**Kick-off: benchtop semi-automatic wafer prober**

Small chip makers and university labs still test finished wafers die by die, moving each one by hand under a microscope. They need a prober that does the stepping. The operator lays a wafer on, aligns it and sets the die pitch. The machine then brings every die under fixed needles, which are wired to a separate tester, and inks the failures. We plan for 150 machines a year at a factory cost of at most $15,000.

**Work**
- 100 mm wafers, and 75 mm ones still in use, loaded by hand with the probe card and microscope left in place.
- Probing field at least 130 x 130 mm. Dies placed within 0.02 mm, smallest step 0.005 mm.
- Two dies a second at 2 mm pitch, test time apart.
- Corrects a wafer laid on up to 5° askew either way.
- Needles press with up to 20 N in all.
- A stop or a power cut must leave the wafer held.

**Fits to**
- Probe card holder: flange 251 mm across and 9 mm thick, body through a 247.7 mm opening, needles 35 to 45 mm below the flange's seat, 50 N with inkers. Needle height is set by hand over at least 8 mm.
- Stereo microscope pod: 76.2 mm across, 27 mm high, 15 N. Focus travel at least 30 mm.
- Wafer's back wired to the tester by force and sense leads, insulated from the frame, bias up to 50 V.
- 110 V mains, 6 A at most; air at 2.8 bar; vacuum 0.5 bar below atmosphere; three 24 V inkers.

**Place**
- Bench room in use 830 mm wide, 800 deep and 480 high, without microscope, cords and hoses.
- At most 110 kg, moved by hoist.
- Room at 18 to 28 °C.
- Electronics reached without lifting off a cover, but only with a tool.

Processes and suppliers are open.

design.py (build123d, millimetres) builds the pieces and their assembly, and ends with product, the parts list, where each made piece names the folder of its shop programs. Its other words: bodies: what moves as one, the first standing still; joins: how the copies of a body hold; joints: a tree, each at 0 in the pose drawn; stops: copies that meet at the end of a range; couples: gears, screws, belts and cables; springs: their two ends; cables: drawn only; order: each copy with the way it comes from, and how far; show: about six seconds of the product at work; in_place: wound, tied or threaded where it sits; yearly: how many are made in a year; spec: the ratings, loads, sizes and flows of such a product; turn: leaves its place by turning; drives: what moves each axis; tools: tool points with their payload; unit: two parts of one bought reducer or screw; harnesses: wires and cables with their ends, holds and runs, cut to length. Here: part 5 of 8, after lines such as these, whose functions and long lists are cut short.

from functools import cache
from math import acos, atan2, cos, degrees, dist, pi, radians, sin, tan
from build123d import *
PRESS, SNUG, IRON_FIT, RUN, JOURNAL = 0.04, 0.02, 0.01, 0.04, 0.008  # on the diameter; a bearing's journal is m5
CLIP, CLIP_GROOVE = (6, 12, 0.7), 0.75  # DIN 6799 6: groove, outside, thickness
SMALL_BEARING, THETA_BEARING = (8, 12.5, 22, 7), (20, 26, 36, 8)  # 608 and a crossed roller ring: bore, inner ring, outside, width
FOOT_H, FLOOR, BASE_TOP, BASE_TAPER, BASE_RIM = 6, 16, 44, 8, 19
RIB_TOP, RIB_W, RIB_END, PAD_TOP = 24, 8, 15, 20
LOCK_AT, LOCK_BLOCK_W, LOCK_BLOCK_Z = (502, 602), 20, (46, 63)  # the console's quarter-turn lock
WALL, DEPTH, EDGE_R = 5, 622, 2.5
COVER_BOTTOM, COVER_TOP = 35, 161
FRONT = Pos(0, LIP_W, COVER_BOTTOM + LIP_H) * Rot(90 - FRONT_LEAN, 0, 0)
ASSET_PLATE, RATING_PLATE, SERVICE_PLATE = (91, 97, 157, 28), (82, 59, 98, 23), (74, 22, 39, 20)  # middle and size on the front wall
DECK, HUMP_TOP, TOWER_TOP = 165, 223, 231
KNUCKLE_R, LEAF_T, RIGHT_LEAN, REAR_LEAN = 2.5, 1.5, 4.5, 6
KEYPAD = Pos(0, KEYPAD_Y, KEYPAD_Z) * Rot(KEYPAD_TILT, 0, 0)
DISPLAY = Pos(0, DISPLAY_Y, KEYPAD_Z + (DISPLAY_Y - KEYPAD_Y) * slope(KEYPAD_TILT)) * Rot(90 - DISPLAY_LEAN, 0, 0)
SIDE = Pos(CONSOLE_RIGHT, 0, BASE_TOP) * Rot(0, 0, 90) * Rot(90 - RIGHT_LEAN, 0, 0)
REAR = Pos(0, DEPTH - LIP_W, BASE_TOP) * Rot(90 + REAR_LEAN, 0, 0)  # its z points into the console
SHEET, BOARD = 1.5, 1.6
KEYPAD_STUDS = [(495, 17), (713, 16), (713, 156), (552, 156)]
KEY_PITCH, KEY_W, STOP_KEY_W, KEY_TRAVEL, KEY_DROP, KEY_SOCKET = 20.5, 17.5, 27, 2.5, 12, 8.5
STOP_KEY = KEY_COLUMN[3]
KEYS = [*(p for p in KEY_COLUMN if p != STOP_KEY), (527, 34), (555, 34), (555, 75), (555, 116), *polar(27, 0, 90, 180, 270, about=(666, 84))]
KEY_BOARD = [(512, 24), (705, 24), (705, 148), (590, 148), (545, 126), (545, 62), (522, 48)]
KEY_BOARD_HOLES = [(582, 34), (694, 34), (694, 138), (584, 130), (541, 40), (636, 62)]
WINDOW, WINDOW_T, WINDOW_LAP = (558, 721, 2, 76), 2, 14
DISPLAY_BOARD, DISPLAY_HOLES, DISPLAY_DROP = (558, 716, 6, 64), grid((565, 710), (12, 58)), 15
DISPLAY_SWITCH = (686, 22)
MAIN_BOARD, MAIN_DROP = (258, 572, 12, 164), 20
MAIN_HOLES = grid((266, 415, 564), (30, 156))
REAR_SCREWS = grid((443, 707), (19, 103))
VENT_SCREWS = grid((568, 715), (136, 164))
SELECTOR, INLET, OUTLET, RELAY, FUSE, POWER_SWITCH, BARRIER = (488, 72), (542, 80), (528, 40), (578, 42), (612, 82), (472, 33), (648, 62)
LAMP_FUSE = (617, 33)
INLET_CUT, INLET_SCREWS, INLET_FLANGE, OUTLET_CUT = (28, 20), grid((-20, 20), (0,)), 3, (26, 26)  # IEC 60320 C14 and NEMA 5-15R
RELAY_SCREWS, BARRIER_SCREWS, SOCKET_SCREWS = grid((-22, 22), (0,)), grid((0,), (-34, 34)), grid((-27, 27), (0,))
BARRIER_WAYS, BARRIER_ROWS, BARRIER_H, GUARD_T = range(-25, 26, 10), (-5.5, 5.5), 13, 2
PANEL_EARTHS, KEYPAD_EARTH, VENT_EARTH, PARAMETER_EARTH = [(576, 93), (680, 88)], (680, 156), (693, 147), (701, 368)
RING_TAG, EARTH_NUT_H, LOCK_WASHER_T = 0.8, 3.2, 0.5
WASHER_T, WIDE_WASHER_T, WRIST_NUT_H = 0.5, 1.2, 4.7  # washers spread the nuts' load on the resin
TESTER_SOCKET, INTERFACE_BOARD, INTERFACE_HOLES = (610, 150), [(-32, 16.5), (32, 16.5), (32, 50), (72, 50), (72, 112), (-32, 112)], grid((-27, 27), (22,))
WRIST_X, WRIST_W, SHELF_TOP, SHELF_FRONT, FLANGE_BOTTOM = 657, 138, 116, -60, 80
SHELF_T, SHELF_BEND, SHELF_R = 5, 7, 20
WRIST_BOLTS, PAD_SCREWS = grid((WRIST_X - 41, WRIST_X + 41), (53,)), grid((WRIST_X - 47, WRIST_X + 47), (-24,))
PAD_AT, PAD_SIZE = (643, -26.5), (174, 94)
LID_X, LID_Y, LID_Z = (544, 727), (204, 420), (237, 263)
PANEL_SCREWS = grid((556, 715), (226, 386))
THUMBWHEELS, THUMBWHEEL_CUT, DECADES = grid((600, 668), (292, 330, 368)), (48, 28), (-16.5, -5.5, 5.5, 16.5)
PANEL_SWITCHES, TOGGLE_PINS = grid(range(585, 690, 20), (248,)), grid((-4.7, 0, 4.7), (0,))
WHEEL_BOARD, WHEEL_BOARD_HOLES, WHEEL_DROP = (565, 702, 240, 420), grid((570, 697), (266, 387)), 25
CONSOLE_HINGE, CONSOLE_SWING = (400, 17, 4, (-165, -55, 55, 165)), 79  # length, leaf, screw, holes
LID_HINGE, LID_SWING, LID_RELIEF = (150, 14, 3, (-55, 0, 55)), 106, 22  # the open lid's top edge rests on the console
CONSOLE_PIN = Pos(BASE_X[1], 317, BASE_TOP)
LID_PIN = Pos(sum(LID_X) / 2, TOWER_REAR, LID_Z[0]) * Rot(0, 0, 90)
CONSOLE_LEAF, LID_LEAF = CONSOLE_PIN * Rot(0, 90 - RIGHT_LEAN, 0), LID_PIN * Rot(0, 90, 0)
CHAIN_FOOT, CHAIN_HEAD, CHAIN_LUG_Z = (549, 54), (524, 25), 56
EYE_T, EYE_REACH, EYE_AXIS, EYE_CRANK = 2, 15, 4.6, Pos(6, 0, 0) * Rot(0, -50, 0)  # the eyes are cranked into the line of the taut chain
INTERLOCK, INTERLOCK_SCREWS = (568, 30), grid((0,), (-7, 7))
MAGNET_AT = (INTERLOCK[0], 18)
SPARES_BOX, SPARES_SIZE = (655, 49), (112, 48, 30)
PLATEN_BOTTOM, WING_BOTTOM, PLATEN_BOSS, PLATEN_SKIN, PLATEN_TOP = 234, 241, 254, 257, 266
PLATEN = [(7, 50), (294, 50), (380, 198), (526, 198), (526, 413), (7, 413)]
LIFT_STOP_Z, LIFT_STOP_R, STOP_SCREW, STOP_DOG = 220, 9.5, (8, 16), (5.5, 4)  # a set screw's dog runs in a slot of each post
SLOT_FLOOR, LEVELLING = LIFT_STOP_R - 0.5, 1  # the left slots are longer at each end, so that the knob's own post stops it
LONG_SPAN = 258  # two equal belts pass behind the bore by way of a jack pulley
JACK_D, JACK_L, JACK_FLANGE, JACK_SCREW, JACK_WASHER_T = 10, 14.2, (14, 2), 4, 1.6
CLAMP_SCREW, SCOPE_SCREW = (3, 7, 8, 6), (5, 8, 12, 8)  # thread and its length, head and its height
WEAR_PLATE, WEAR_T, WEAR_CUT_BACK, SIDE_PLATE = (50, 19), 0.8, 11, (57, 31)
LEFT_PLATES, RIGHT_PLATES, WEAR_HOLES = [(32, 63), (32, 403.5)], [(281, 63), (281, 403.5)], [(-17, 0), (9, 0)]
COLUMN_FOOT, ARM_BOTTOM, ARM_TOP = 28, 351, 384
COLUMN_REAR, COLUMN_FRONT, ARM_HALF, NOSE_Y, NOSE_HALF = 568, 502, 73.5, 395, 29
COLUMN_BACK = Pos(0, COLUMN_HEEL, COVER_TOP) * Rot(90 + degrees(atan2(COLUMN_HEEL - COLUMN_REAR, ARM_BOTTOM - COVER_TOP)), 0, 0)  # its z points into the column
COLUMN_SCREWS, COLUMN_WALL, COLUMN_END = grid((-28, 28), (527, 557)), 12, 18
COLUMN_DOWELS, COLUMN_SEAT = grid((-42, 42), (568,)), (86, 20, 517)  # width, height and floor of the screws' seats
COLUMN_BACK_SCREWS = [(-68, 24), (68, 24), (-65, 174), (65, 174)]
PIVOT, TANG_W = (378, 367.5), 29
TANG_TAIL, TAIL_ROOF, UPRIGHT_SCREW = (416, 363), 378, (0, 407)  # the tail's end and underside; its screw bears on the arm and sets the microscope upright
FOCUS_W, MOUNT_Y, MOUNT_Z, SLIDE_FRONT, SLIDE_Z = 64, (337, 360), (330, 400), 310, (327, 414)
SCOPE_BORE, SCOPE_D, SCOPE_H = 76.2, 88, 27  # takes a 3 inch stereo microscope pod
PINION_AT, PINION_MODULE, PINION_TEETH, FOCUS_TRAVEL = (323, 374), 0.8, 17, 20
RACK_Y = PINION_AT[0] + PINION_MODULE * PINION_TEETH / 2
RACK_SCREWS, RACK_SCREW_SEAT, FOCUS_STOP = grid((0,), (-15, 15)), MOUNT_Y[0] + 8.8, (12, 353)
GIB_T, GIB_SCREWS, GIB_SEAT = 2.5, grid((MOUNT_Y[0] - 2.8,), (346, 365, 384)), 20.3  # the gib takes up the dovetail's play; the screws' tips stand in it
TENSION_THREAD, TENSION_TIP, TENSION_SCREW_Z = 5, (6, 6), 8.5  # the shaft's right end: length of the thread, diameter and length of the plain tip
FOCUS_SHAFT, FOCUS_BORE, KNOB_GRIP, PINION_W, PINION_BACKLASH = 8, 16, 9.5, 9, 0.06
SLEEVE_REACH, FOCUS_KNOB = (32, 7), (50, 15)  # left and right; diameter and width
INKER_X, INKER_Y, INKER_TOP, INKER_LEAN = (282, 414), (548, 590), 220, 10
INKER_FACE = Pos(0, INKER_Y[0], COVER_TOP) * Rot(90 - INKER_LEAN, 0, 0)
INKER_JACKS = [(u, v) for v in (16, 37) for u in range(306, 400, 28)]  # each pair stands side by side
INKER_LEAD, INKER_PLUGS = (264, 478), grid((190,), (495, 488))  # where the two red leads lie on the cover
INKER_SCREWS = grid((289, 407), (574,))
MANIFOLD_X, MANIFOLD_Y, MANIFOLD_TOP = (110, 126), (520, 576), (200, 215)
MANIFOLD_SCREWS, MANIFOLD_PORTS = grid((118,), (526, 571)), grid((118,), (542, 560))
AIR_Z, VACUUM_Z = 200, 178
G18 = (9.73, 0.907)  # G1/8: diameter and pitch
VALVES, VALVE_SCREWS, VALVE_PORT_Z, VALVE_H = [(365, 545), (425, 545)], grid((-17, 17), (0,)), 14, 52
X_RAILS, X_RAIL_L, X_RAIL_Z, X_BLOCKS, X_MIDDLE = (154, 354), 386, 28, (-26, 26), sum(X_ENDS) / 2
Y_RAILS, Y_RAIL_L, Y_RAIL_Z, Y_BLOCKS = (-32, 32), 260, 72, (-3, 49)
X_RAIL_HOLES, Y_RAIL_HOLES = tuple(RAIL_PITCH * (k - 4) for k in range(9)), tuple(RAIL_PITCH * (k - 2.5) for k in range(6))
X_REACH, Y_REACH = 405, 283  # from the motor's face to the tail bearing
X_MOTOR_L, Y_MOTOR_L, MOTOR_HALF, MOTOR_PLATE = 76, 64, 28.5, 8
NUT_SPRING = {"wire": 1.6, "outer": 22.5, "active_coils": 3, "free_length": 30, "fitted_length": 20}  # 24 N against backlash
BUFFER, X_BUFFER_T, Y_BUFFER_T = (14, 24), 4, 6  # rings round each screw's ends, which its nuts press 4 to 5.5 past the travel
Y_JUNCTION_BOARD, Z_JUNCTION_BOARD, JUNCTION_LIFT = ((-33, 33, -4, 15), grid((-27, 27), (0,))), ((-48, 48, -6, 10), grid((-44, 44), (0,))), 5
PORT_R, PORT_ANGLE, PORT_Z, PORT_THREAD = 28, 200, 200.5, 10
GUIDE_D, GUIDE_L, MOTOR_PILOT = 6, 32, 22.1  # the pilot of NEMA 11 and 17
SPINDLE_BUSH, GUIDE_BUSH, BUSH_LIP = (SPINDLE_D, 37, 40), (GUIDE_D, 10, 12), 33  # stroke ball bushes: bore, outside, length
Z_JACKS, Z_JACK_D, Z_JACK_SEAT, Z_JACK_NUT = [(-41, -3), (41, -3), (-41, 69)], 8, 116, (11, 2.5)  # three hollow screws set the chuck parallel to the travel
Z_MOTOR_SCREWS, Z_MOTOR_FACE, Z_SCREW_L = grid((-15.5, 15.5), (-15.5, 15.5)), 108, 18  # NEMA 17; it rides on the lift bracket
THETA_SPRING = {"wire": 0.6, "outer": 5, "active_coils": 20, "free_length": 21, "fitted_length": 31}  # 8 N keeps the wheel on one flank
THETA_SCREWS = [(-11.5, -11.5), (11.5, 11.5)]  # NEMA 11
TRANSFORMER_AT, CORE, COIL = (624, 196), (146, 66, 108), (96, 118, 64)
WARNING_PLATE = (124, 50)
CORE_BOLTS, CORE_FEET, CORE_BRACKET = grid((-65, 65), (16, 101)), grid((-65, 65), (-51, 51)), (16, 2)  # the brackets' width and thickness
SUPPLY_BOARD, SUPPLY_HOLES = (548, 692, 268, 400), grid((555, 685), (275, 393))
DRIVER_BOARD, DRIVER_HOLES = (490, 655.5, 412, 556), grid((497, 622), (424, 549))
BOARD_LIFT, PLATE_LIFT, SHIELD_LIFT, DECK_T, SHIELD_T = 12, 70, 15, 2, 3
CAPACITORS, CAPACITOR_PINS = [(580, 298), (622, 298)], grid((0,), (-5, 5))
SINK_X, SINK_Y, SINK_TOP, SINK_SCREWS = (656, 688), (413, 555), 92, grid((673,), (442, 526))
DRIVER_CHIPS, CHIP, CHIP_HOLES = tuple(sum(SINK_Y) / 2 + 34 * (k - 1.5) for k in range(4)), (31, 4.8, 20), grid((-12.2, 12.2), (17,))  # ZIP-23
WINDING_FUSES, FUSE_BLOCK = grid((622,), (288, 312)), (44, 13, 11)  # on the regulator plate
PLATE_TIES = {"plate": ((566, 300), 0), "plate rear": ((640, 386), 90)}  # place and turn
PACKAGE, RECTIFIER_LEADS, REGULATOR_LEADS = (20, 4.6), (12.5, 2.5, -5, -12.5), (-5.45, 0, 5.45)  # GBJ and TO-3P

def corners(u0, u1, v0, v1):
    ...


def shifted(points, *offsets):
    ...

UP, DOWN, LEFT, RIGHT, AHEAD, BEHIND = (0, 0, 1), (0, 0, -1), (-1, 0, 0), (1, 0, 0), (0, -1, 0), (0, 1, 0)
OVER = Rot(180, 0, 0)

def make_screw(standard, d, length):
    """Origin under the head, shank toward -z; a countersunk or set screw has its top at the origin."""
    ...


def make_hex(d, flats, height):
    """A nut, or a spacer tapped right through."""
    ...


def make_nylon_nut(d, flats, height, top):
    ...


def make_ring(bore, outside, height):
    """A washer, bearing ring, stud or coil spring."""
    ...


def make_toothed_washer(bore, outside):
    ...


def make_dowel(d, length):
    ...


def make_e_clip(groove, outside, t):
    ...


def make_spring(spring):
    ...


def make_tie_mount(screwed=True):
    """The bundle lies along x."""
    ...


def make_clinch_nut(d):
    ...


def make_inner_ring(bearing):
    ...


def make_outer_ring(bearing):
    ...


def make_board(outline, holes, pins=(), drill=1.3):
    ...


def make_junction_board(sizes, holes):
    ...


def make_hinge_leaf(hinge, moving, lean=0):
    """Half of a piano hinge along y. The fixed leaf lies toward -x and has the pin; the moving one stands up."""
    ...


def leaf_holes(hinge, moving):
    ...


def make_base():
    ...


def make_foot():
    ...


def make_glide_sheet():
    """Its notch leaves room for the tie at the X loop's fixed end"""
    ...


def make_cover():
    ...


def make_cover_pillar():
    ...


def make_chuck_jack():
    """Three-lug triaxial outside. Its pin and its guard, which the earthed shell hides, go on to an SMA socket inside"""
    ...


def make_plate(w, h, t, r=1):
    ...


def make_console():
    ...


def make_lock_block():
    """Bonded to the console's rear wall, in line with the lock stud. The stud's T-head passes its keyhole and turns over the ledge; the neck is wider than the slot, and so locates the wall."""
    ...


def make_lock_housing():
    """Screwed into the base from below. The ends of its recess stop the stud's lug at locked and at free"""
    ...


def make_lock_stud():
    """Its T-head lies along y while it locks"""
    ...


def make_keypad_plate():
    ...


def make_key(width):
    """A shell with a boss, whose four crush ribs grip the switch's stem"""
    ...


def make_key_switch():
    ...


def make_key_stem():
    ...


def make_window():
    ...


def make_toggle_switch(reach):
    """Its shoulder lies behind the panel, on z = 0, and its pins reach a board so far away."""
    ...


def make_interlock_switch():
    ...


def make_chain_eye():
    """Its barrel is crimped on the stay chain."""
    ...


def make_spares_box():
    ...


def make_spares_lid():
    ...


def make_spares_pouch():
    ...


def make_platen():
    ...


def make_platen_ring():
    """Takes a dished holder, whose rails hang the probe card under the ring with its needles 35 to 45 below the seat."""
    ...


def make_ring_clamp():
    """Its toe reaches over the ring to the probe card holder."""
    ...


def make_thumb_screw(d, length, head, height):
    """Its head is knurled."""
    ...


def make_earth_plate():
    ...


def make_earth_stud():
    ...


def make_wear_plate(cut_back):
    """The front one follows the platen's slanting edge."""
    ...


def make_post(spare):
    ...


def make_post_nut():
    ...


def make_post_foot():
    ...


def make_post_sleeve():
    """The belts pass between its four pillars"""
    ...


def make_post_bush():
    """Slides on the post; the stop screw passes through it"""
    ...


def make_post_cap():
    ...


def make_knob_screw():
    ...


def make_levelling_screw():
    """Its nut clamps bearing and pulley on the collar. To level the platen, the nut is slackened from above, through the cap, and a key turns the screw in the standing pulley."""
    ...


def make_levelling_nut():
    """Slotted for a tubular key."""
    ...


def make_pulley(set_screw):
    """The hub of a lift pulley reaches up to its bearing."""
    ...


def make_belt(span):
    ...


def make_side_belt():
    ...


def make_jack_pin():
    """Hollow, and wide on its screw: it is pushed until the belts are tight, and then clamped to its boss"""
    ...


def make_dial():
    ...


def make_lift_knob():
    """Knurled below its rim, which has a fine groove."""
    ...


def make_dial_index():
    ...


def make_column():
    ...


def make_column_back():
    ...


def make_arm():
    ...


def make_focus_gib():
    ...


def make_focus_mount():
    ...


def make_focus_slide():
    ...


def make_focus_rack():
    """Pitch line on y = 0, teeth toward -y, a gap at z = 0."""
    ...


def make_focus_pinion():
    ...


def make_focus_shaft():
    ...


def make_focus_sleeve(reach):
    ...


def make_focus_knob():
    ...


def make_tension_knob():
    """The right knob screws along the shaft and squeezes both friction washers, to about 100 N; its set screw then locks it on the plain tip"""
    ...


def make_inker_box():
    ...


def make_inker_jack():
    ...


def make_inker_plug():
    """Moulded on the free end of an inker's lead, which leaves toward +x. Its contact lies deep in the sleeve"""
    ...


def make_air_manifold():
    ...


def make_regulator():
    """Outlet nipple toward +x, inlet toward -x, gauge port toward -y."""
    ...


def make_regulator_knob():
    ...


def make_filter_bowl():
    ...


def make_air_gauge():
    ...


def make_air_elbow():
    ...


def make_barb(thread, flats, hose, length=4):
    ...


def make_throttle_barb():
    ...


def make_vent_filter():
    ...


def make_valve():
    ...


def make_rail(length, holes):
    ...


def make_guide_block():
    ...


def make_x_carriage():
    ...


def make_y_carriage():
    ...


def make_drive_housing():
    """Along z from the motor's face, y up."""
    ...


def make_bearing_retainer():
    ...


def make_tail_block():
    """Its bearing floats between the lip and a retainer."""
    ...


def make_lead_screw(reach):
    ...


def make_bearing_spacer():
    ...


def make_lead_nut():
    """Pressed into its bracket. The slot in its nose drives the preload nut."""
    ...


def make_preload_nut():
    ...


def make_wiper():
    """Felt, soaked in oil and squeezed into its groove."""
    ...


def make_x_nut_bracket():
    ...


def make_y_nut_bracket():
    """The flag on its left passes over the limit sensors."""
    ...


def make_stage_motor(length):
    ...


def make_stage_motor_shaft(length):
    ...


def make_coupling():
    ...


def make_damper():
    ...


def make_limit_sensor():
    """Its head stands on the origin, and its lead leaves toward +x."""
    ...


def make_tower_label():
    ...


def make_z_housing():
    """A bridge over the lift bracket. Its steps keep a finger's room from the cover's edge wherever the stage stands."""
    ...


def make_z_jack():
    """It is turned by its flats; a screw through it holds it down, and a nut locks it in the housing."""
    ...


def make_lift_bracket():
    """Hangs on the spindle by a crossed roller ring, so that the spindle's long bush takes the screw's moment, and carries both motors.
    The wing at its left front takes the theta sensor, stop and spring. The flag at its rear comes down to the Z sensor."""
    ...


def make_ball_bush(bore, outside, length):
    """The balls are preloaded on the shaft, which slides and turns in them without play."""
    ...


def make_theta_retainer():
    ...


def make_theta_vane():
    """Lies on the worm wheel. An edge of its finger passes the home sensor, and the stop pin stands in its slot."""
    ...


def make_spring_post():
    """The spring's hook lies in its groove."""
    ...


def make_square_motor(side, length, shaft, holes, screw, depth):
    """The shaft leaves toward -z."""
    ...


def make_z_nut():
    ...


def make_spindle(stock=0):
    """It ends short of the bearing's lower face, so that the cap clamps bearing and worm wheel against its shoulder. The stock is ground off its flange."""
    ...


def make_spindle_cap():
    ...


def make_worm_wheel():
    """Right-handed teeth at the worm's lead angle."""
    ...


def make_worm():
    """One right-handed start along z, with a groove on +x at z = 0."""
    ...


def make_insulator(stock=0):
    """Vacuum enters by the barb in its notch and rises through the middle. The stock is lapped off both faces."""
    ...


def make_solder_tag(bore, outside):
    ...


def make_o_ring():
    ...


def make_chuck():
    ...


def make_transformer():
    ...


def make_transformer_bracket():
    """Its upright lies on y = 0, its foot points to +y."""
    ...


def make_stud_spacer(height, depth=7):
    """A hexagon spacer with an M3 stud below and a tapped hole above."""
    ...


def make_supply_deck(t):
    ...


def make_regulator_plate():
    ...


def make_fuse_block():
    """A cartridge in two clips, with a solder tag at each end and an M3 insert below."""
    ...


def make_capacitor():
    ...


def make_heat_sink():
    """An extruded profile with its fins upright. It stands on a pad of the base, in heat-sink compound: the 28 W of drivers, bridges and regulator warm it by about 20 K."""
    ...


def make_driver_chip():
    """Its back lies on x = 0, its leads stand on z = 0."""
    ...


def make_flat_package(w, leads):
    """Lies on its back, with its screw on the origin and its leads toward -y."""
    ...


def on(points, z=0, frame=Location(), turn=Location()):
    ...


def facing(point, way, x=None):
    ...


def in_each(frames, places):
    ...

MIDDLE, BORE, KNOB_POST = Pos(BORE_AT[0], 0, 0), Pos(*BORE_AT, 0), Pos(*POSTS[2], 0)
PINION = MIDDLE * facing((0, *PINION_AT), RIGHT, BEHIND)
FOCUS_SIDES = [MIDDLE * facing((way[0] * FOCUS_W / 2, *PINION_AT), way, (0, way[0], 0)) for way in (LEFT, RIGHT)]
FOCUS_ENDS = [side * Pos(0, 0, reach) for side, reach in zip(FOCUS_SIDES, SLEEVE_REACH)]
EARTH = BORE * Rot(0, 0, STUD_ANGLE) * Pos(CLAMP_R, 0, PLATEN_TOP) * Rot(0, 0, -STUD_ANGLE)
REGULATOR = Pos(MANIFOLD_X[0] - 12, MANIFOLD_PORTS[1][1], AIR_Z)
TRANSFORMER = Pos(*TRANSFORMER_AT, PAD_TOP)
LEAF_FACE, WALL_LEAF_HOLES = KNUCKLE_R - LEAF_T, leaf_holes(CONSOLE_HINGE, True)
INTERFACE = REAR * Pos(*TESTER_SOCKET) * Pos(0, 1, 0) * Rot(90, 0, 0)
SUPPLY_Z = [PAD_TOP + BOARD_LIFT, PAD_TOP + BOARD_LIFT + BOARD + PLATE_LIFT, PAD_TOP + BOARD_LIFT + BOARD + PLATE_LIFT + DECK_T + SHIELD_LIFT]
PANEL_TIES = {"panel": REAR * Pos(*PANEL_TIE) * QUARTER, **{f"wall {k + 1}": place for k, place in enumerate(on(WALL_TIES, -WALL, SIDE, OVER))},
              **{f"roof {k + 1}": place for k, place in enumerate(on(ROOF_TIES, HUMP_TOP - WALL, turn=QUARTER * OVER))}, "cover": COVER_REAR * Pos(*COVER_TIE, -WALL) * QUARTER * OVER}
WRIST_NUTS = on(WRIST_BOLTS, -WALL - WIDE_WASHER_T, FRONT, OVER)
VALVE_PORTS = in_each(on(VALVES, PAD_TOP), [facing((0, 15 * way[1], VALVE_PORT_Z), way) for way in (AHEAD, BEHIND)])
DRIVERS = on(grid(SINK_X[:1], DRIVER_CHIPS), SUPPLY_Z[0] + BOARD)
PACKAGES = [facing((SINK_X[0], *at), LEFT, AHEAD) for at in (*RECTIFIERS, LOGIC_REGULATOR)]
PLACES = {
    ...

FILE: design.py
    "Earth stud": [EARTH * Pos(0, 0, WEAR_T)],
    "Front wear plate": on(RIGHT_PLATES[:1], PLATEN_TOP),
    "Rear wear plate": on(RIGHT_PLATES[1:], PLATEN_TOP),
    "Wear plate screw": on(shifted(WEAR_HOLES, *RIGHT_PLATES), PLATEN_TOP + WEAR_T),
    "Corner wear plate": on(LEFT_PLATES, PLATEN_TOP),
    "Side wear plate": [facing((PLATEN[0][0], y, (PLATEN_BOTTOM + PLATEN_TOP) / 2), LEFT, AHEAD) for y in (PLATEN[0][1] + 30, PLATEN[-1][1] - 30)],
    # Column and focus mount
    "Column": [MIDDLE],
    "Column screw": on(COLUMN_SCREWS, COLUMN_FOOT + COLUMN_END, MIDDLE),
    "Column dowel": on(COLUMN_DOWELS, COLUMN_FOOT - 10, MIDDLE),
    "Arm": [MIDDLE],
    "Arm screw": on(COLUMN_SCREWS, ARM_BOTTOM - COLUMN_END, MIDDLE, OVER),
    "Column back": [MIDDLE * COLUMN_BACK],
    "Column back screw": on(COLUMN_BACK_SCREWS, 0, MIDDLE * COLUMN_BACK, OVER),
    "Focus mount": [MIDDLE],
    "Mount screw": [MIDDLE * facing((8 - NOSE_HALF, *PIVOT), LEFT)],
    "Upright screw": on([UPRIGHT_SCREW], TAIL_ROOF - 20, MIDDLE, OVER),
    "Upright nut": on([UPRIGHT_SCREW], TANG_TAIL[1], MIDDLE, OVER),
    "Focus rack": [MIDDLE * Pos(0, RACK_Y, PINION_AT[1])],
    "Rack screw": [MIDDLE * facing((x, RACK_SCREW_SEAT, PINION_AT[1] + z), BEHIND) for x, z in RACK_SCREWS],
    "Focus slide": [MIDDLE],
    "Focus gib": [MIDDLE],
    "Gib screw": [MIDDLE * facing((GIB_SEAT + 16, *at), RIGHT) for at in GIB_SCREWS],
    "Gib nut": [MIDDLE * facing((FOCUS_W / 2, *at), RIGHT, UP) for at in GIB_SCREWS],
    "Focus stop screw": [MIDDLE * facing((FOCUS_STOP[0], SLIDE_FRONT + 4, FOCUS_STOP[1]), AHEAD)],
    "Focus pinion": [PINION],
    "Focus shaft": [PINION],
    "Long focus sleeve": FOCUS_SIDES[:1],
    "Short focus sleeve": FOCUS_SIDES[1:],
    "Friction washer": FOCUS_ENDS,
    "Focus knob": [FOCUS_ENDS[0] * Pos(0, 0, 0.5)],
    "Tension knob": [FOCUS_ENDS[1] * Pos(0, 0, 0.5)],
    "Focus knob set screw": [end * facing((0, -16 - d / 2, z + 0.5), AHEAD) for end, d, z in zip(FOCUS_ENDS, (FOCUS_SHAFT, TENSION_TIP[0]), (6, TENSION_SCREW_Z))],
    "Scope thumb screw": [BORE * facing((0, -SCOPE_D / 2, SLIDE_Z[1] - SCOPE_H / 2), AHEAD)],
    # Inker box and air set
    "Inker box": [Location()],
    "Inker box screw": on(INKER_SCREWS, COVER_TOP - WALL, turn=OVER),
    "Inker jack": on(INKER_JACKS, 0, INKER_FACE),
    "Inker jack nut": on(INKER_JACKS, -3 * cos(radians(INKER_LEAN)), INKER_FACE, OVER),
    "Inker plug": on(INKER_PLUGS, COVER_TOP),
    "Air manifold": [Location()],
    "Manifold screw": on(MANIFOLD_SCREWS, COVER_TOP - WALL, turn=OVER),
    "Manifold barb": on(MANIFOLD_PORTS, COVER_TOP, turn=OVER),
    "Vacuum port": [facing((MANIFOLD_X[0], MANIFOLD_PORTS[0][1], VACUUM_Z), LEFT)],
    "Regulator body": [REGULATOR],
    "Regulator cap": [REGULATOR],
    "Filter bowl": [REGULATOR],
    "Air gauge": [REGULATOR * facing((0, -12, 0), AHEAD)],
    "Air elbow": [REGULATOR * facing((-12, 0, 0), LEFT, UP)],
    "Solenoid valve": on(VALVES, PAD_TOP),
    "Valve screw": on(shifted(VALVE_SCREWS, *VALVES), PAD_TOP + 3),
    "Valve barb": VALVE_PORTS[:3] + on(VALVES[:1], PAD_TOP + VALVE_H),
    "Throttle barb": VALVE_PORTS[3:],
    "Vent filter": on(VALVES[1:], PAD_TOP + VALVE_H),
    # Power supply
    "Transformer": [TRANSFORMER],
    "Warning plate": [TRANSFORMER * Pos(0, 0, CORE[2] + 2)],
    "Transformer bracket": [TRANSFORMER * Rot(0, 0, a) * Pos(x, CORE[1] / 2, 0) for a in (0, 180) for x, _ in CORE_BOLTS[::2]],
    "Core bolt": [TRANSFORMER * facing((x, -CORE[1] / 2 - 2, z), AHEAD) for x, z in CORE_BOLTS],
    "Core nut": [TRANSFORMER * facing((x, CORE[1] / 2 + 2, z), BEHIND) for x, z in CORE_BOLTS],
    "Transformer screw": on(CORE_FEET, 2, TRANSFORMER),
    "Board spacer": on(SUPPLY_HOLES + DRIVER_HOLES, PAD_TOP),
    "Supply board": [Pos(0, 0, SUPPLY_Z[0])],
    "Capacitor": on(CAPACITORS, SUPPLY_Z[0] + BOARD),
    "Plate spacer": on(SUPPLY_HOLES, SUPPLY_Z[0] + BOARD),
    "Regulator plate": [Pos(0, 0, SUPPLY_Z[1])],
    "Drive winding fuse": on(WINDING_FUSES[:1], SUPPLY_Z[1] + DECK_T),
    "Logic winding fuse": on(WINDING_FUSES[1:], SUPPLY_Z[1] + DECK_T),
    "Fuse block screw": on(WINDING_FUSES, SUPPLY_Z[1], turn=OVER),
    "Rectifier": PACKAGES[:2],
    "Logic regulator": PACKAGES[2:],
    "Package screw": in_each(PACKAGES, [Pos(0, 0, PACKAGE[1])]),
    "Plate nut": on([at for at, _ in PLATE_TIES.values()], SUPPLY_Z[1], turn=OVER),
    "Shield spacer": on(SUPPLY_HOLES, SUPPLY_Z[1] + DECK_T),
    "Supply shield": [Pos(0, 0, SUPPLY_Z[2])],
    "Shield screw": on(SUPPLY_HOLES, SUPPLY_Z[2] + SHIELD_T),
    "Driver board": [Pos(0, 0, SUPPLY_Z[0])],
    "Driver board screw": on(DRIVER_HOLES, SUPPLY_Z[0] + BOARD),
    "Heat sink": [Location()],
    "Heat sink screw": on(SINK_SCREWS, SINK_TOP),
    "Motor driver": DRIVERS,
    "Motor driver screw": in_each(DRIVERS, [facing((-CHIP[1], *at), LEFT) for at in CHIP_HOLES]),
    "Interlock switch": on([INTERLOCK], BASE_TOP),
    "Interlock screw": on(shifted(INTERLOCK_SCREWS, INTERLOCK), BASE_TOP + 6),
    "Spares box": on([SPARES_BOX], FLOOR),
    "Spares lid": on([SPARES_BOX], FLOOR + SPARES_SIZE[2] - 2),
    "Spares pouch": on([SPARES_BOX], FLOOR + 2),
    # Console
    "Console": [Location()],
    "Console hinge fixed leaf": [CONSOLE_PIN],
    "Console hinge moving leaf": [CONSOLE_PIN],
    "Base hinge screw": on(leaf_holes(CONSOLE_HINGE, False), -LEAF_FACE, CONSOLE_PIN),
    "Wall hinge screw": on(WALL_LEAF_HOLES, KNUCKLE_R + WALL, CONSOLE_LEAF),
    "Wall hinge nut": on(WALL_LEAF_HOLES, LEAF_FACE, CONSOLE_LEAF, OVER),
    "Chain eye": on([CHAIN_FOOT], BASE_TOP) + on([CHAIN_HEAD], CHAIN_LUG_Z, turn=OVER),
    "Chain foot screw": on([CHAIN_FOOT], BASE_TOP + EYE_T),
    "Chain head screw": on([CHAIN_HEAD], CHAIN_LUG_Z - EYE_T, turn=OVER),
    "Interlock magnet": on([MAGNET_AT], -WALL, FRONT, OVER),
    "Lock block": [Location()],
    "Lock stud": on([LOCK_AT]),
    "Lock housing": on([LOCK_AT]),
    "Keypad plate": [KEYPAD],
    "Keypad earth stud": on([KEYPAD_EARTH], SHEET, KEYPAD, OVER),
    "Keypad stud": on(KEYPAD_STUDS, SHEET, KEYPAD, OVER),
    "Keypad washer": on(KEYPAD_STUDS, -WALL, KEYPAD, OVER),
    "Keypad nut": on(KEYPAD_STUDS, -WALL - WASHER_T, KEYPAD, OVER),
    "Key board stud": on(KEY_BOARD_HOLES, SHEET, KEYPAD, OVER),
    "Key board spacer": on(KEY_BOARD_HOLES, -KEY_DROP, KEYPAD),
    "Key board": [KEYPAD * Pos(0, 0, -KEY_DROP - BOARD)],
    "Key board screw": on(KEY_BOARD_HOLES, -KEY_DROP - BOARD, KEYPAD, OVER),
    "Key switch": on([*KEYS, STOP_KEY], -KEY_DROP, KEYPAD),
    "Key stem": on([*KEYS, STOP_KEY], -KEY_DROP, KEYPAD),
    "Key": on(KEYS, 3, KEYPAD),
    "Stop key": on([STOP_KEY], 3, KEYPAD),
    "Window": [DISPLAY * Pos(0, 0, -1)],
    "Display switch": on([DISPLAY_SWITCH], -1, DISPLAY),
    "Display switch nut": on([DISPLAY_SWITCH], WINDOW_T - 1, DISPLAY),
    "Display wall screw": on(DISPLAY_HOLES, -1, DISPLAY),
    "Display spacer": on(DISPLAY_HOLES, -WALL - DISPLAY_DROP, DISPLAY),
    "Display board": [DISPLAY * Pos(0, 0, -WALL - DISPLAY_DROP - BOARD)],
    "Display board screw": on(DISPLAY_HOLES, -WALL - DISPLAY_DROP - BOARD, DISPLAY, OVER),
    "Main wall screw": on(MAIN_HOLES, 0, SIDE),
    "Main board spacer": on(MAIN_HOLES, -WALL - MAIN_DROP, SIDE),
    "Main board": [SIDE * Pos(0, 0, -WALL - MAIN_DROP) * OVER],
    "Main board screw": on(MAIN_HOLES, -WALL - MAIN_DROP - BOARD, SIDE, OVER),
    "Parameter panel": [Location()],
    "Panel screw": on(PANEL_SCREWS, LID_Z[0]),
    "Panel washer": on(PANEL_SCREWS, TOWER_TOP - WALL, turn=OVER),
    "Panel nut": on(PANEL_SCREWS, TOWER_TOP - WALL - WASHER_T, turn=OVER),
    "Parameter earth screw": on([PARAMETER_EARTH], LID_Z[0]),
    "Thumbwheel switch": on(THUMBWHEELS, LID_Z[0]),
    "Mode switch": on(PANEL_SWITCHES, LID_Z[0] - 3),
    "Mode switch nut": on(PANEL_SWITCHES, LID_Z[0]),
    "Thumbwheel spacer": on(WHEEL_BOARD_HOLES, TOWER_TOP - WHEEL_DROP),
    "Thumbwheel panel screw": on(WHEEL_BOARD_HOLES, LID_Z[0]),
    "Thumbwheel board": [Pos(0, 0, TOWER_TOP - WHEEL_DROP - BOARD)],
    "Thumbwheel board screw": on(WHEEL_BOARD_HOLES, TOWER_TOP - WHEEL_DROP - BOARD, turn=OVER),
    "Lid": [Location()],
    "Lid hinge fixed leaf": [LID_PIN],
    "Lid hinge moving leaf": [LID_PIN],
    "Panel hinge screw": on(leaf_holes(LID_HINGE, False), -LEAF_FACE, LID_PIN),
    "Lid hinge nut": on(leaf_holes(LID_HINGE, True), LEAF_FACE, LID_LEAF, OVER),
    "Lid hinge screw": on(leaf_holes(LID_HINGE, True), KNUCKLE_R + WALL, LID_LEAF),
    "Rear panel": [REAR * Pos(0, 0, -SHEET)],
    "Vent plate": [REAR * Pos(0, 0, -SHEET)],
    "Rear panel screw": on(REAR_SCREWS + VENT_SCREWS, -SHEET, REAR, OVER),
    "Rear panel washer": on(REAR_SCREWS + VENT_SCREWS, WALL, REAR),
    "Rear panel nut": on(REAR_SCREWS + VENT_SCREWS, WALL + WASHER_T, REAR),
    "Mains inlet": on([INLET], -SHEET, REAR, OVER),
    "Inlet screw": on(shifted(INLET_SCREWS, INLET), -SHEET - INLET_FLANGE, REAR, OVER),
    "Inlet nut": on(shifted(INLET_SCREWS, INLET), 0, REAR),
    "Lamp outlet": on([OUTLET], -SHEET, REAR, OVER),
    "Selector switch": on([SELECTOR], -SHEET, REAR, OVER),
    "Selector nut": on([SELECTOR], -SHEET, REAR, OVER),
    "Fuse holder": on([FUSE], -SHEET, REAR, OVER),
    "Lamp fuse holder": on([LAMP_FUSE], -SHEET, REAR, OVER),
    "Fuse holder nut": on([FUSE, LAMP_FUSE], -SHEET, REAR, OVER),
    "Power switch": on([POWER_SWITCH], 0, REAR, OVER),
    "Power switch nut": on([POWER_SWITCH], -SHEET, REAR, OVER),
    "Lamp relay": on([RELAY], 0, REAR),
    "Barrier strip": on([BARRIER], 0, REAR),
    "Rear part screw": on(shifted(RELAY_SCREWS, RELAY) + shifted(BARRIER_SCREWS, BARRIER), -SHEET, REAR, OVER),
    "Terminal guard": on([BARRIER], BARRIER_H, REAR),
    "Guard screw": on(shifted(BARRIER_SCREWS, BARRIER), BARRIER_H + GUARD_T, REAR),
    "Panel earth screw": on(PANEL_EARTHS, -SHEET, REAR, OVER),
    "Vent earth screw": on([VENT_EARTH], -SHEET, REAR, OVER),
    "Panel tie mount": list(PANEL_TIES.values()),
    "Tester socket": on([TESTER_SOCKET], 0, REAR),
    "Socket screw": on(shifted(SOCKET_SCREWS, TESTER_SOCKET), -SHEET, REAR, OVER),
    "Interface board": [INTERFACE],
    "Interface board screw": on(INTERFACE_HOLES, BOARD, INTERFACE),
    "Wrist bracket": [Location()],
    "Wrist bracket screw": on(WRIST_BOLTS, SHELF_T, FRONT),
    "Wrist bracket washer": on(WRIST_BOLTS, -WALL, FRONT, OVER),
    "Wrist bracket nut": WRIST_NUTS,
    "Wrist earth washer": [WRIST_NUTS[1] * Pos(0, 0, WRIST_NUT_H)],
    "Wrist earth nut": [WRIST_NUTS[1] * Pos(0, 0, WRIST_NUT_H + LOCK_WASHER_T + RING_TAG)],
    "Wrist pad": on([PAD_AT], SHELF_TOP),
    "Pad screw": on(PAD_SCREWS, SHELF_TOP - SHELF_T, turn=OVER),
}


def placed(name, piece):
    return [place * piece for place in PLACES[name]]


if __name__ == "__main__":
    assembly = Compound(children=[
        *placed("Base", make_base()),  # Base
        *placed("Foot", make_foot()),  # Foot
        *placed("Earth bolt", make_screw("ISO4026", 4, 20)),  # Earth bolt
        *placed("Earth nut", make_hex(4, 7, EARTH_NUT_H)),  # Earth nut
        *placed("Earth washer", make_toothed_washer(4.3, 8)),  # Earth washer
        *placed("Tie mount", make_tie_mount()),  # Tie mount
        *placed("Tie mount screw", make_screw("ISO7380", 3, 8)),  # Tie mount screw
        *placed("Glide sheet", make_glide_sheet()),  # Glide sheet
        *placed("Glide sheet screw", make_screw("ISO7380", 3, 8)),  # Glide sheet screw
        *placed("Cover", make_cover()),  # Cover
        *placed("Cover screw", make_screw("ISO7380", 3, 16)),  # Cover screw
        *placed("Cover pillar", make_cover_pillar()),  # Cover pillar
        *placed("Chuck jack", make_chuck_jack()),  # Chuck jack
        *placed("Jack earth tag", make_solder_tag(12.2, 18)),  # Jack earth tag
        *placed("Chuck jack nut", make_hex(12, 18, 6)),  # Chuck jack nut
        *placed("Asset plate", make_plate(*ASSET_PLATE[2:], SHEET)),  # Asset plate
        *placed("Rating plate", make_plate(*RATING_PLATE[2:], WEAR_T)),  # Rating plate
        *placed("Service plate", make_plate(*SERVICE_PLATE[2:], WEAR_T)),  # Service plate
        *placed("X rail", make_rail(X_RAIL_L, X_RAIL_HOLES)),  # X rail
        *placed("X guide block", make_guide_block()),  # X guide block
        *placed("X rail screw", make_screw("ISO4762", 3, 12)),  # X rail screw
        *placed("X carriage", make_x_carriage()),  # X carriage
        *placed("X block screw", make_screw("ISO4762", 3, 12)),  # X block screw
        *placed("Y rail", make_rail(Y_RAIL_L, Y_RAIL_HOLES)),  # Y rail
        *placed("Y guide block", make_guide_block()),  # Y guide block
        *placed("Y rail screw", make_screw("ISO4762", 3, 12)),  # Y rail screw
        *placed("Y carriage", make_y_carriage()),  # Y carriage
        *placed("Y block screw", make_screw("ISO4762", 3, 10)),  # Y block screw
        *placed("Drive housing", make_drive_housing()),  # Drive housing
        *placed("Housing screw", make_screw("ISO4762", 5, 16)),  # Housing screw
        *placed("Housing dowel", make_dowel(4, 12)),  # Housing dowel
        *placed("Thrust bearing outer ring", make_outer_ring(SMALL_BEARING)),  # Thrust bearing outer ring
        *placed("Thrust bearing inner ring", make_inner_ring(SMALL_BEARING)),  # Thrust bearing inner ring
        *placed("Bearing retainer", make_bearing_retainer()),  # Bearing retainer
        *placed("Retainer screw", make_screw("ISO7380", 3, 8)),  # Retainer screw
        *placed("X lead screw", make_lead_screw(X_REACH)),  # X lead screw
        *placed("Y lead screw", make_lead_screw(Y_REACH)),  # Y lead screw
        *placed("Bearing spacer", make_bearing_spacer()),  # Bearing spacer
        *placed("Locknut", make_hex(8, 13, 4)),  # Locknut
        *placed("Coupling", make_coupling()),  # Coupling
        *placed("Coupling set screw", make_screw("ISO4026", 3, 6)),  # Coupling set screw
        *placed("Lead nut", make_lead_nut()),  # Lead nut
        *placed("Nut set screw", make_screw("ISO4026", 4, 6)),  # Nut set screw
        *placed("Preload nut", make_preload_nut()),  # Preload nut
        *placed("Nut spring", make_spring(NUT_SPRING)),  # Nut spring
        *placed("Wiper", make_wiper()),  # Wiper
        *placed("X nut bracket", make_x_nut_bracket()),  # X nut bracket
        *placed("X bracket screw", make_screw("ISO4762", 5, 16)),  # X bracket screw
        *placed("Y nut bracket", make_y_nut_bracket()),  # Y nut bracket
        *placed("Y bracket screw", make_screw("ISO4762", 4, 12)),  # Y bracket screw
        *placed("Tail block", make_tail_block()),  # Tail block
        *placed("Tail bearing outer ring", make_outer_ring(SMALL_BEARING)),  # Tail bearing outer ring
        *placed("Tail bearing inner ring", make_inner_ring(SMALL_BEARING)),  # Tail bearing inner ring
        *placed("Tail clip", make_e_clip(*CLIP)),  # Tail clip
        *placed("Tail screw", make_screw("ISO4762", 4, 16)),  # Tail screw
        *placed("X motor case", make_stage_motor(X_MOTOR_L)),  # X motor case
        *placed("X motor shaft", make_stage_motor_shaft(X_MOTOR_L)),  # X motor shaft
        *placed("Y motor case", make_stage_motor(Y_MOTOR_L)),  # Y motor case
        *placed("Y motor shaft", make_stage_motor_shaft(Y_MOTOR_L)),  # Y motor shaft
        *placed("Stage motor screw", make_screw("ISO4762", 4, 12)),  # Stage motor screw
        *placed("Damper", make_damper()),  # Damper
        *placed("Damper set screw", make_screw("ISO4026", 4, 25)),  # Damper set screw
        *placed("X buffer", make_ring(*BUFFER, X_BUFFER_T)),  # X buffer
        *placed("Y buffer", make_ring(*BUFFER, Y_BUFFER_T)),  # Y buffer
        *placed("X limit sensor", make_limit_sensor()),  # X limit sensor
        *placed("Lane sensor", make_limit_sensor()),  # Lane sensor
        *placed("X sensor screw", make_screw("ISO4762", 3, 8)),  # X sensor screw
        *placed("Y limit sensor", make_limit_sensor()),  # Y limit sensor
        *placed("Y sensor screw", make_screw("ISO4762", 3, 8)),  # Y sensor screw
        *placed("Y junction board", make_junction_board(*Y_JUNCTION_BOARD)),  # Y junction board
        *placed("Z junction board", make_junction_board(*Z_JUNCTION_BOARD)),  # Z junction board
        *placed("Junction spacer", make_stud_spacer(JUNCTION_LIFT, 4)),  # Junction spacer
        *placed("Junction screw", make_screw("ISO7045", 3, 5)),  # Junction screw
        *placed("Z housing", make_z_housing()),  # Z housing
        *placed("Tower label", make_tower_label()),  # Tower label
        *placed("Z housing screw", make_screw("ISO4762", 4, 35)),  # Z housing screw
        *placed("Z jack", make_z_jack()),  # Z jack
        *placed("Z jack nut", make_hex(Z_JACK_D, *Z_JACK_NUT)),  # Z jack nut
        *placed("Spindle bush", make_ball_bush(*SPINDLE_BUSH)),  # Spindle bush
        *placed("Z motor case", make_square_motor(42, 25, 6, Z_MOTOR_SCREWS, 3, 4.5)),  # Z motor case
        *placed("Z motor screw shaft", make_ring(0, 6, Z_SCREW_L + 22)),  # Z motor screw shaft
        *placed("Z nut", make_z_nut()),  # Z nut
        *placed("Z nut screw", make_screw("ISO7380", 2.5, 8)),  # Z nut screw
        *placed("Z motor screw", make_screw("ISO10642", 3, 10)),  # Z motor screw
        *placed("Guide pin", make_dowel(GUIDE_D, GUIDE_L)),  # Guide pin
        *placed("Z home sensor", make_limit_sensor()),  # Z home sensor
        *placed("Z sensor screw", make_screw("ISO4762", 3, 8)),  # Z sensor screw
        *placed("Lift bracket", make_lift_bracket()),  # Lift bracket
        *placed("Guide bush", make_ball_bush(*GUIDE_BUSH)),  # Guide bush
        *placed("Theta bearing outer ring", make_outer_ring(THETA_BEARING)),  # Theta bearing outer ring
        *placed("Theta bearing inner ring", make_inner_ring(THETA_BEARING)),  # Theta bearing inner ring
        *placed("Theta retainer", make_theta_retainer()),  # Theta retainer
        *placed("Theta retainer screw", make_screw("ISO7380", 3, 8)),  # Theta retainer screw
        *placed("Theta motor case", make_square_motor(28, 32, 5, THETA_SCREWS, 2.5, 4)),  # Theta motor case
        *placed("Theta motor shaft", make_ring(0, 5 - SNUG, 53)),  # Theta motor shaft
        *placed("Theta motor screw", make_screw("ISO4762", 2.5, 8)),  # Theta motor screw
        *placed("Worm", make_worm()),  # Worm
        *placed("Worm set screw", make_screw("ISO4026", 3, 3)),  # Worm set screw
        *placed("Worm wheel", make_worm_wheel()),  # Worm wheel
        *placed("Wheel set screw", make_screw("ISO4026", 4, 4)),  # Wheel set screw
        *placed("Theta vane", make_theta_vane()),  # Theta vane
        *placed("Vane screw", make_screw("ISO7380", 3, 6)),  # Vane screw
        *placed("Theta stop pin", make_dowel(3, 20)),  # Theta stop pin
        *placed("Spring post", make_spring_post()),  # Spring post
        *placed("Theta spring", make_spring(THETA_SPRING)),  # Theta spring
        *placed("Theta home sensor", make_limit_sensor()),  # Theta home sensor
        *placed("Theta sensor screw", make_screw("ISO4762", 3, 8)),  # Theta sensor screw
        *placed("Spindle", make_spindle()),  # Spindle
        *placed("Spindle cap", make_spindle_cap()),  # Spindle cap
        *placed("Spindle cap screw", make_screw("ISO7380", 5, 10)),  # Spindle cap screw
        *placed("Insulator", make_insulator()),  # Insulator
        *placed("Insulator dowel", make_dowel(3, 8)),  # Insulator dowel
        *placed("Insulator washer", make_ring(3.2, 7, WASHER_T)),  # Insulator washer
        *placed("Insulator screw", make_screw("ISO4762", 3, 8)),  # Insulator screw
        *placed("Chuck barb", make_barb(5, 7, 2.8, PORT_THREAD)),  # Chuck barb
        *placed("Chuck seal", make_o_ring()),  # Chuck seal
        *placed("Chuck", make_chuck()),  # Chuck
        *placed("Chuck screw", make_screw("ISO4762", 2.5, 16)),  # Chuck screw
        *placed("Chuck tag", make_solder_tag(2.7, 6)),  # Chuck tag
        *placed("Tag washer", make_toothed_washer(2.7, 5.5)),  # Tag washer
        *placed("Tag screw", make_screw("ISO7045", 2.5, 4)),  # Tag screw
        *placed("Chuck washer", make_ring(2.7, 6, 0.5)),  # Chuck washer
        *placed("Chuck nut", make_nylon_nut(2.5, 5, 2, 2.75)),  # Chuck nut
        *placed("Post foot", make_post_foot()),  # Post foot
        *placed("Post foot screw", make_screw("ISO4762", 5, 25)),  # Post foot screw
        *placed("Post", make_post(LEVELLING)),  # Post
        *placed("Knob post", make_post(0)),  # Knob post
        *placed("Post nut", make_post_nut()),  # Post nut
        *placed("Platen", make_platen()),  # Platen
        *placed("Post sleeve", make_post_sleeve()),  # Post sleeve
        *placed("Post bush", make_post_bush()),  # Post bush

        *placed("Lift stop screw", make_screw("ISO4028", *STOP_SCREW)),  # Lift stop screw
        *placed("Post cap", make_post_cap()),  # Post cap
        *placed("Cap screw", make_screw("ISO4762", 3, 16)),  # Cap screw
        *placed("Lift bearing outer ring", make_outer_ring(SMALL_BEARING)),  # Lift bearing outer ring
        *placed("Lift bearing inner ring", make_inner_ring(SMALL_BEARING)),  # Lift bearing inner ring
        *placed("Levelling screw", make_levelling_screw()),  # Levelling screw
        *placed("Levelling nut", make_levelling_nut()),  # Levelling nut
        *placed("Knob screw", make_knob_screw()),  # Knob screw
        *placed("Lift clip", make_e_clip(*CLIP)),  # Lift clip
        *placed("Lift pulley", make_pulley(True)),  # Lift pulley
        *placed("Pulley set screw", make_screw("ISO4026", 2.5, 5)),  # Pulley set screw
        *placed("Jack pulley", make_pulley(False)),  # Jack pulley
        *placed("Jack pin", make_jack_pin()),  # Jack pin
        *placed("Jack washer", make_ring(4.3, 14, JACK_WASHER_T)),  # Jack washer
        *placed("Jack screw", make_screw("ISO4762", JACK_SCREW, 25)),  # Jack screw
        *placed("Side belt", make_side_belt()),  # Side belt
        *placed("Rear belt", make_belt(LONG_SPAN)),  # Rear belt
        *placed("Dial", make_dial()),  # Dial
        *placed("Lift knob", make_lift_knob()),  # Lift knob
        *placed("Dial set screw", make_screw("ISO4026", 4, 8)),  # Dial set screw
        *placed("Dial index", make_dial_index()),  # Dial index
        *placed("Index screw", make_screw("ISO7045", 2.5, 8)),  # Index screw
        *placed("Platen ring", make_platen_ring()),  # Platen ring
        *placed("Ring clamp", make_ring_clamp()),  # Ring clamp
        *placed("Clamp screw", make_thumb_screw(*CLAMP_SCREW)),  # Clamp screw
        *placed("Earth plate", make_earth_plate()),  # Earth plate
        *placed("Earth stud", make_earth_stud()),  # Earth stud
        *placed("Front wear plate", make_wear_plate(WEAR_CUT_BACK)),  # Front wear plate
        *placed("Rear wear plate", make_wear_plate(0)),  # Rear wear plate
        *placed("Wear plate screw", make_screw("ISO7380", 2.5, 6)),  # Wear plate screw
        *placed("Corner wear plate", make_plate(*WEAR_PLATE, WEAR_T)),  # Corner wear plate
        *placed("Side wear plate", make_plate(*SIDE_PLATE, WEAR_T)),  # Side wear plate
        *placed("Column", make_column()),  # Column
        *placed("Column screw", make_screw("ISO4762", 8, 35)),  # Column screw
        *placed("Column dowel", make_dowel(6, 20)),  # Column dowel
        *placed("Arm", make_arm()),  # Arm
        *placed("Arm screw", make_screw("ISO4762", 8, 35)),  # Arm screw
        *placed("Column back", make_column_back()),  # Column back
        *placed("Column back screw", make_screw("ISO7380", 3, 8)),  # Column back screw
        *placed("Focus mount", make_focus_mount()),  # Focus mount
        *placed("Mount screw", make_screw("ISO4762", 8, 25)),  # Mount screw
        *placed("Upright screw", make_screw("ISO4026", 6, 20)),  # Upright screw
        *placed("Upright nut", make_hex(6, 10, 3.2)),  # Upright nut
        *placed("Focus rack", make_focus_rack()),  # Focus rack
        *placed("Rack screw", make_screw("ISO4762", 3, 12)),  # Rack screw
        *placed("Focus slide", make_focus_slide()),  # Focus slide
        *placed("Focus gib", make_focus_gib()),  # Focus gib
        *placed("Gib screw", make_screw("ISO4026", 2.5, 16)),  # Gib screw
        *placed("Gib nut", make_hex(2.5, 5, 2)),  # Gib nut
        *placed("Focus stop screw", make_screw("ISO4026", 4, 20)),  # Focus stop screw
        *placed("Focus pinion", make_focus_pinion()),  # Focus pinion
        *placed("Focus shaft", make_focus_shaft()),  # Focus shaft
        *placed("Long focus sleeve", make_focus_sleeve(SLEEVE_REACH[0])),  # Long focus sleeve
        *placed("Short focus sleeve", make_focus_sleeve(SLEEVE_REACH[1])),  # Short focus sleeve
        *placed("Friction washer", make_ring(8.4, 16, 0.5)),  # Friction washer
        *placed("Focus knob", make_focus_knob()),  # Focus knob
        *placed("Tension knob", make_tension_knob()),  # Tension knob
        *placed("Focus knob set screw", make_screw("ISO4026", 4, 16)),  # Focus knob set screw
        *placed("Scope thumb screw", make_thumb_screw(*SCOPE_SCREW)),  # Scope thumb screw
        *placed("Inker box", make_inker_box()),  # Inker box
        *placed("Inker box screw", make_screw("TAPPING", 2.9, 13)),  # Inker box screw
        *placed("Inker jack", make_inker_jack()),  # Inker jack
        *placed("Inker jack nut", make_hex(8, 13, 4)),  # Inker jack nut
        *placed("Inker plug", make_inker_plug()),  # Inker plug
        *placed("Air manifold", make_air_manifold()),  # Air manifold
        *placed("Manifold screw", make_screw("ISO7380", 4, 12)),  # Manifold screw
        *placed("Manifold barb", make_barb(5, 7, 2.8)),  # Manifold barb
        *placed("Vacuum port", make_barb(G18[0], 13, 4.5, 6)),  # Vacuum port
        *placed("Regulator body", make_regulator()),  # Regulator body
        *placed("Regulator cap", make_regulator_knob()),  # Regulator cap
        *placed("Filter bowl", make_filter_bowl()),  # Filter bowl
        *placed("Air gauge", make_air_gauge()),  # Air gauge
        *placed("Air elbow", make_air_elbow()),  # Air elbow
        *placed("Solenoid valve", make_valve()),  # Solenoid valve
        *placed("Valve screw", make_screw("ISO4762", 3, 8)),  # Valve screw
        *placed("Valve barb", make_barb(5, 7, 2.8)),  # Valve barb
        *placed("Throttle barb", make_throttle_barb()),  # Throttle barb
        *placed("Vent filter", make_vent_filter()),  # Vent filter
        *placed("Transformer", make_transformer()),  # Transformer
        *placed("Warning plate", make_plate(*WARNING_PLATE, WEAR_T)),  # Warning plate
        *placed("Transformer bracket", make_transformer_bracket()),  # Transformer bracket
        *placed("Core bolt", make_screw("ISO4762", 5, 80)),  # Core bolt
        *placed("Core nut", make_nylon_nut(5, 8, 4.7, 6.2)),  # Core nut
        *placed("Transformer screw", make_screw("ISO4762", 5, 12)),  # Transformer screw
        *placed("Board spacer", make_stud_spacer(BOARD_LIFT)),  # Board spacer
        *placed("Supply board", make_board(corners(*SUPPLY_BOARD), SUPPLY_HOLES, shifted(CAPACITOR_PINS, *CAPACITORS), 2)),  # Supply board
        *placed("Capacitor", make_capacitor()),  # Capacitor
        *placed("Plate spacer", make_stud_spacer(PLATE_LIFT)),  # Plate spacer
        *placed("Regulator plate", make_regulator_plate()),  # Regulator plate
        *placed("Drive winding fuse", make_fuse_block()),  # Drive winding fuse
        *placed("Logic winding fuse", make_fuse_block()),  # Logic winding fuse
        *placed("Fuse block screw", make_screw("ISO7045", 3, 5)),  # Fuse block screw
        *placed("Rectifier", make_flat_package(30, RECTIFIER_LEADS)),  # Rectifier
        *placed("Logic regulator", make_flat_package(16, REGULATOR_LEADS)),  # Logic regulator
        *placed("Package screw", make_screw("ISO7045", 3, 10)),  # Package screw
        *placed("Plate nut", make_hex(3, 5.5, 2.4)),  # Plate nut
        *placed("Shield spacer", make_stud_spacer(SHIELD_LIFT)),  # Shield spacer
        *placed("Supply shield", make_supply_deck(SHIELD_T)),  # Supply shield
        *placed("Shield screw", make_screw("ISO7045", 3, 8)),  # Shield screw
        *placed("Driver board", make_board(corners(*DRIVER_BOARD), DRIVER_HOLES)),  # Driver board
        *placed("Driver board screw", make_screw("ISO7045", 3, 6)),  # Driver board screw
        *placed("Heat sink", make_heat_sink()),  # Heat sink
        *placed("Heat sink screw", make_screw("ISO4762", 5, 80)),  # Heat sink screw
        *placed("Motor driver", make_driver_chip()),  # Motor driver
        *placed("Motor driver screw", make_screw("ISO7045", 3, 10)),  # Motor driver screw
        *placed("Interlock switch", make_interlock_switch()),  # Interlock switch
        *placed("Interlock screw", make_screw("ISO7045", 3, 12)),  # Interlock screw
        *placed("Spares box", make_spares_box()),  # Spares box
        *placed("Spares lid", make_spares_lid()),  # Spares lid
        *placed("Spares pouch", make_spares_pouch()),  # Spares pouch
        *placed("Console", make_console()),  # Console
        *placed("Console hinge fixed leaf", make_hinge_leaf(CONSOLE_HINGE, False)),  # Console hinge fixed leaf
        *placed("Console hinge moving leaf", make_hinge_leaf(CONSOLE_HINGE, True, RIGHT_LEAN)),  # Console hinge moving leaf
        *placed("Base hinge screw", make_screw("ISO7380", 4, 10)),  # Base hinge screw
        *placed("Wall hinge screw", make_screw("ISO7380", 4, 10)),  # Wall hinge screw
        *placed("Wall hinge nut", make_clinch_nut(4)),  # Wall hinge nut
        *placed("Chain eye", make_chain_eye()),  # Chain eye
        *placed("Chain foot screw", make_screw("ISO7380", 4, 10)),  # Chain foot screw
        *placed("Chain head screw", make_screw("TAPPING", 3.9, 13)),  # Chain head screw
        *placed("Interlock magnet", make_plate(20, 8, 5)),  # Interlock magnet
        *placed("Lock block", make_lock_block()),  # Lock block
        *placed("Lock stud", make_lock_stud()),  # Lock stud
        *placed("Lock housing", make_lock_housing()),  # Lock housing
        *placed("Keypad plate", make_keypad_plate()),  # Keypad plate
        *placed("Keypad earth stud", make_ring(0, 4, 18)),  # Keypad earth stud
        *placed("Keypad stud", make_ring(0, 3, 10)),  # Keypad stud
        *placed("Keypad washer", make_ring(3.2, 7, WASHER_T)),  # Keypad washer
        *placed("Keypad nut", make_hex(3, 5.5, 2.4)),  # Keypad nut
        *placed("Key board stud", make_ring(0, 3, 6)),  # Key board stud
        *placed("Key board spacer", make_hex(3, 5.5, KEY_DROP)),  # Key board spacer
        *placed("Key board", make_board(KEY_BOARD, KEY_BOARD_HOLES)),  # Key board
        *placed("Key board screw", make_screw("ISO7045", 3, 6)),  # Key board screw
        *placed("Key switch", make_key_switch()),  # Key switch
        *placed("Key stem", make_key_stem()),  # Key stem
        *placed("Key", make_key(KEY_W)),  # Key
        *placed("Stop key", make_key(STOP_KEY_W)),  # Stop key
        *placed("Window", make_window()),  # Window
        *placed("Display switch", make_toggle_switch(WALL + DISPLAY_DROP - 1)),  # Display switch
        *placed("Display switch nut", make_hex(6, 10, 3)),  # Display switch nut
        *placed("Display wall screw", make_screw("ISO10642", 3, 10)),  # Display wall screw
        *placed("Display spacer", make_hex(3, 5.5, DISPLAY_DROP)),  # Display spacer
        *placed("Display board", make_board(corners(*DISPLAY_BOARD), DISPLAY_HOLES, shifted(TOGGLE_PINS, DISPLAY_SWITCH))),  # Display board
        *placed("Display board screw", make_screw("ISO7045", 3, 6)),  # Display board screw
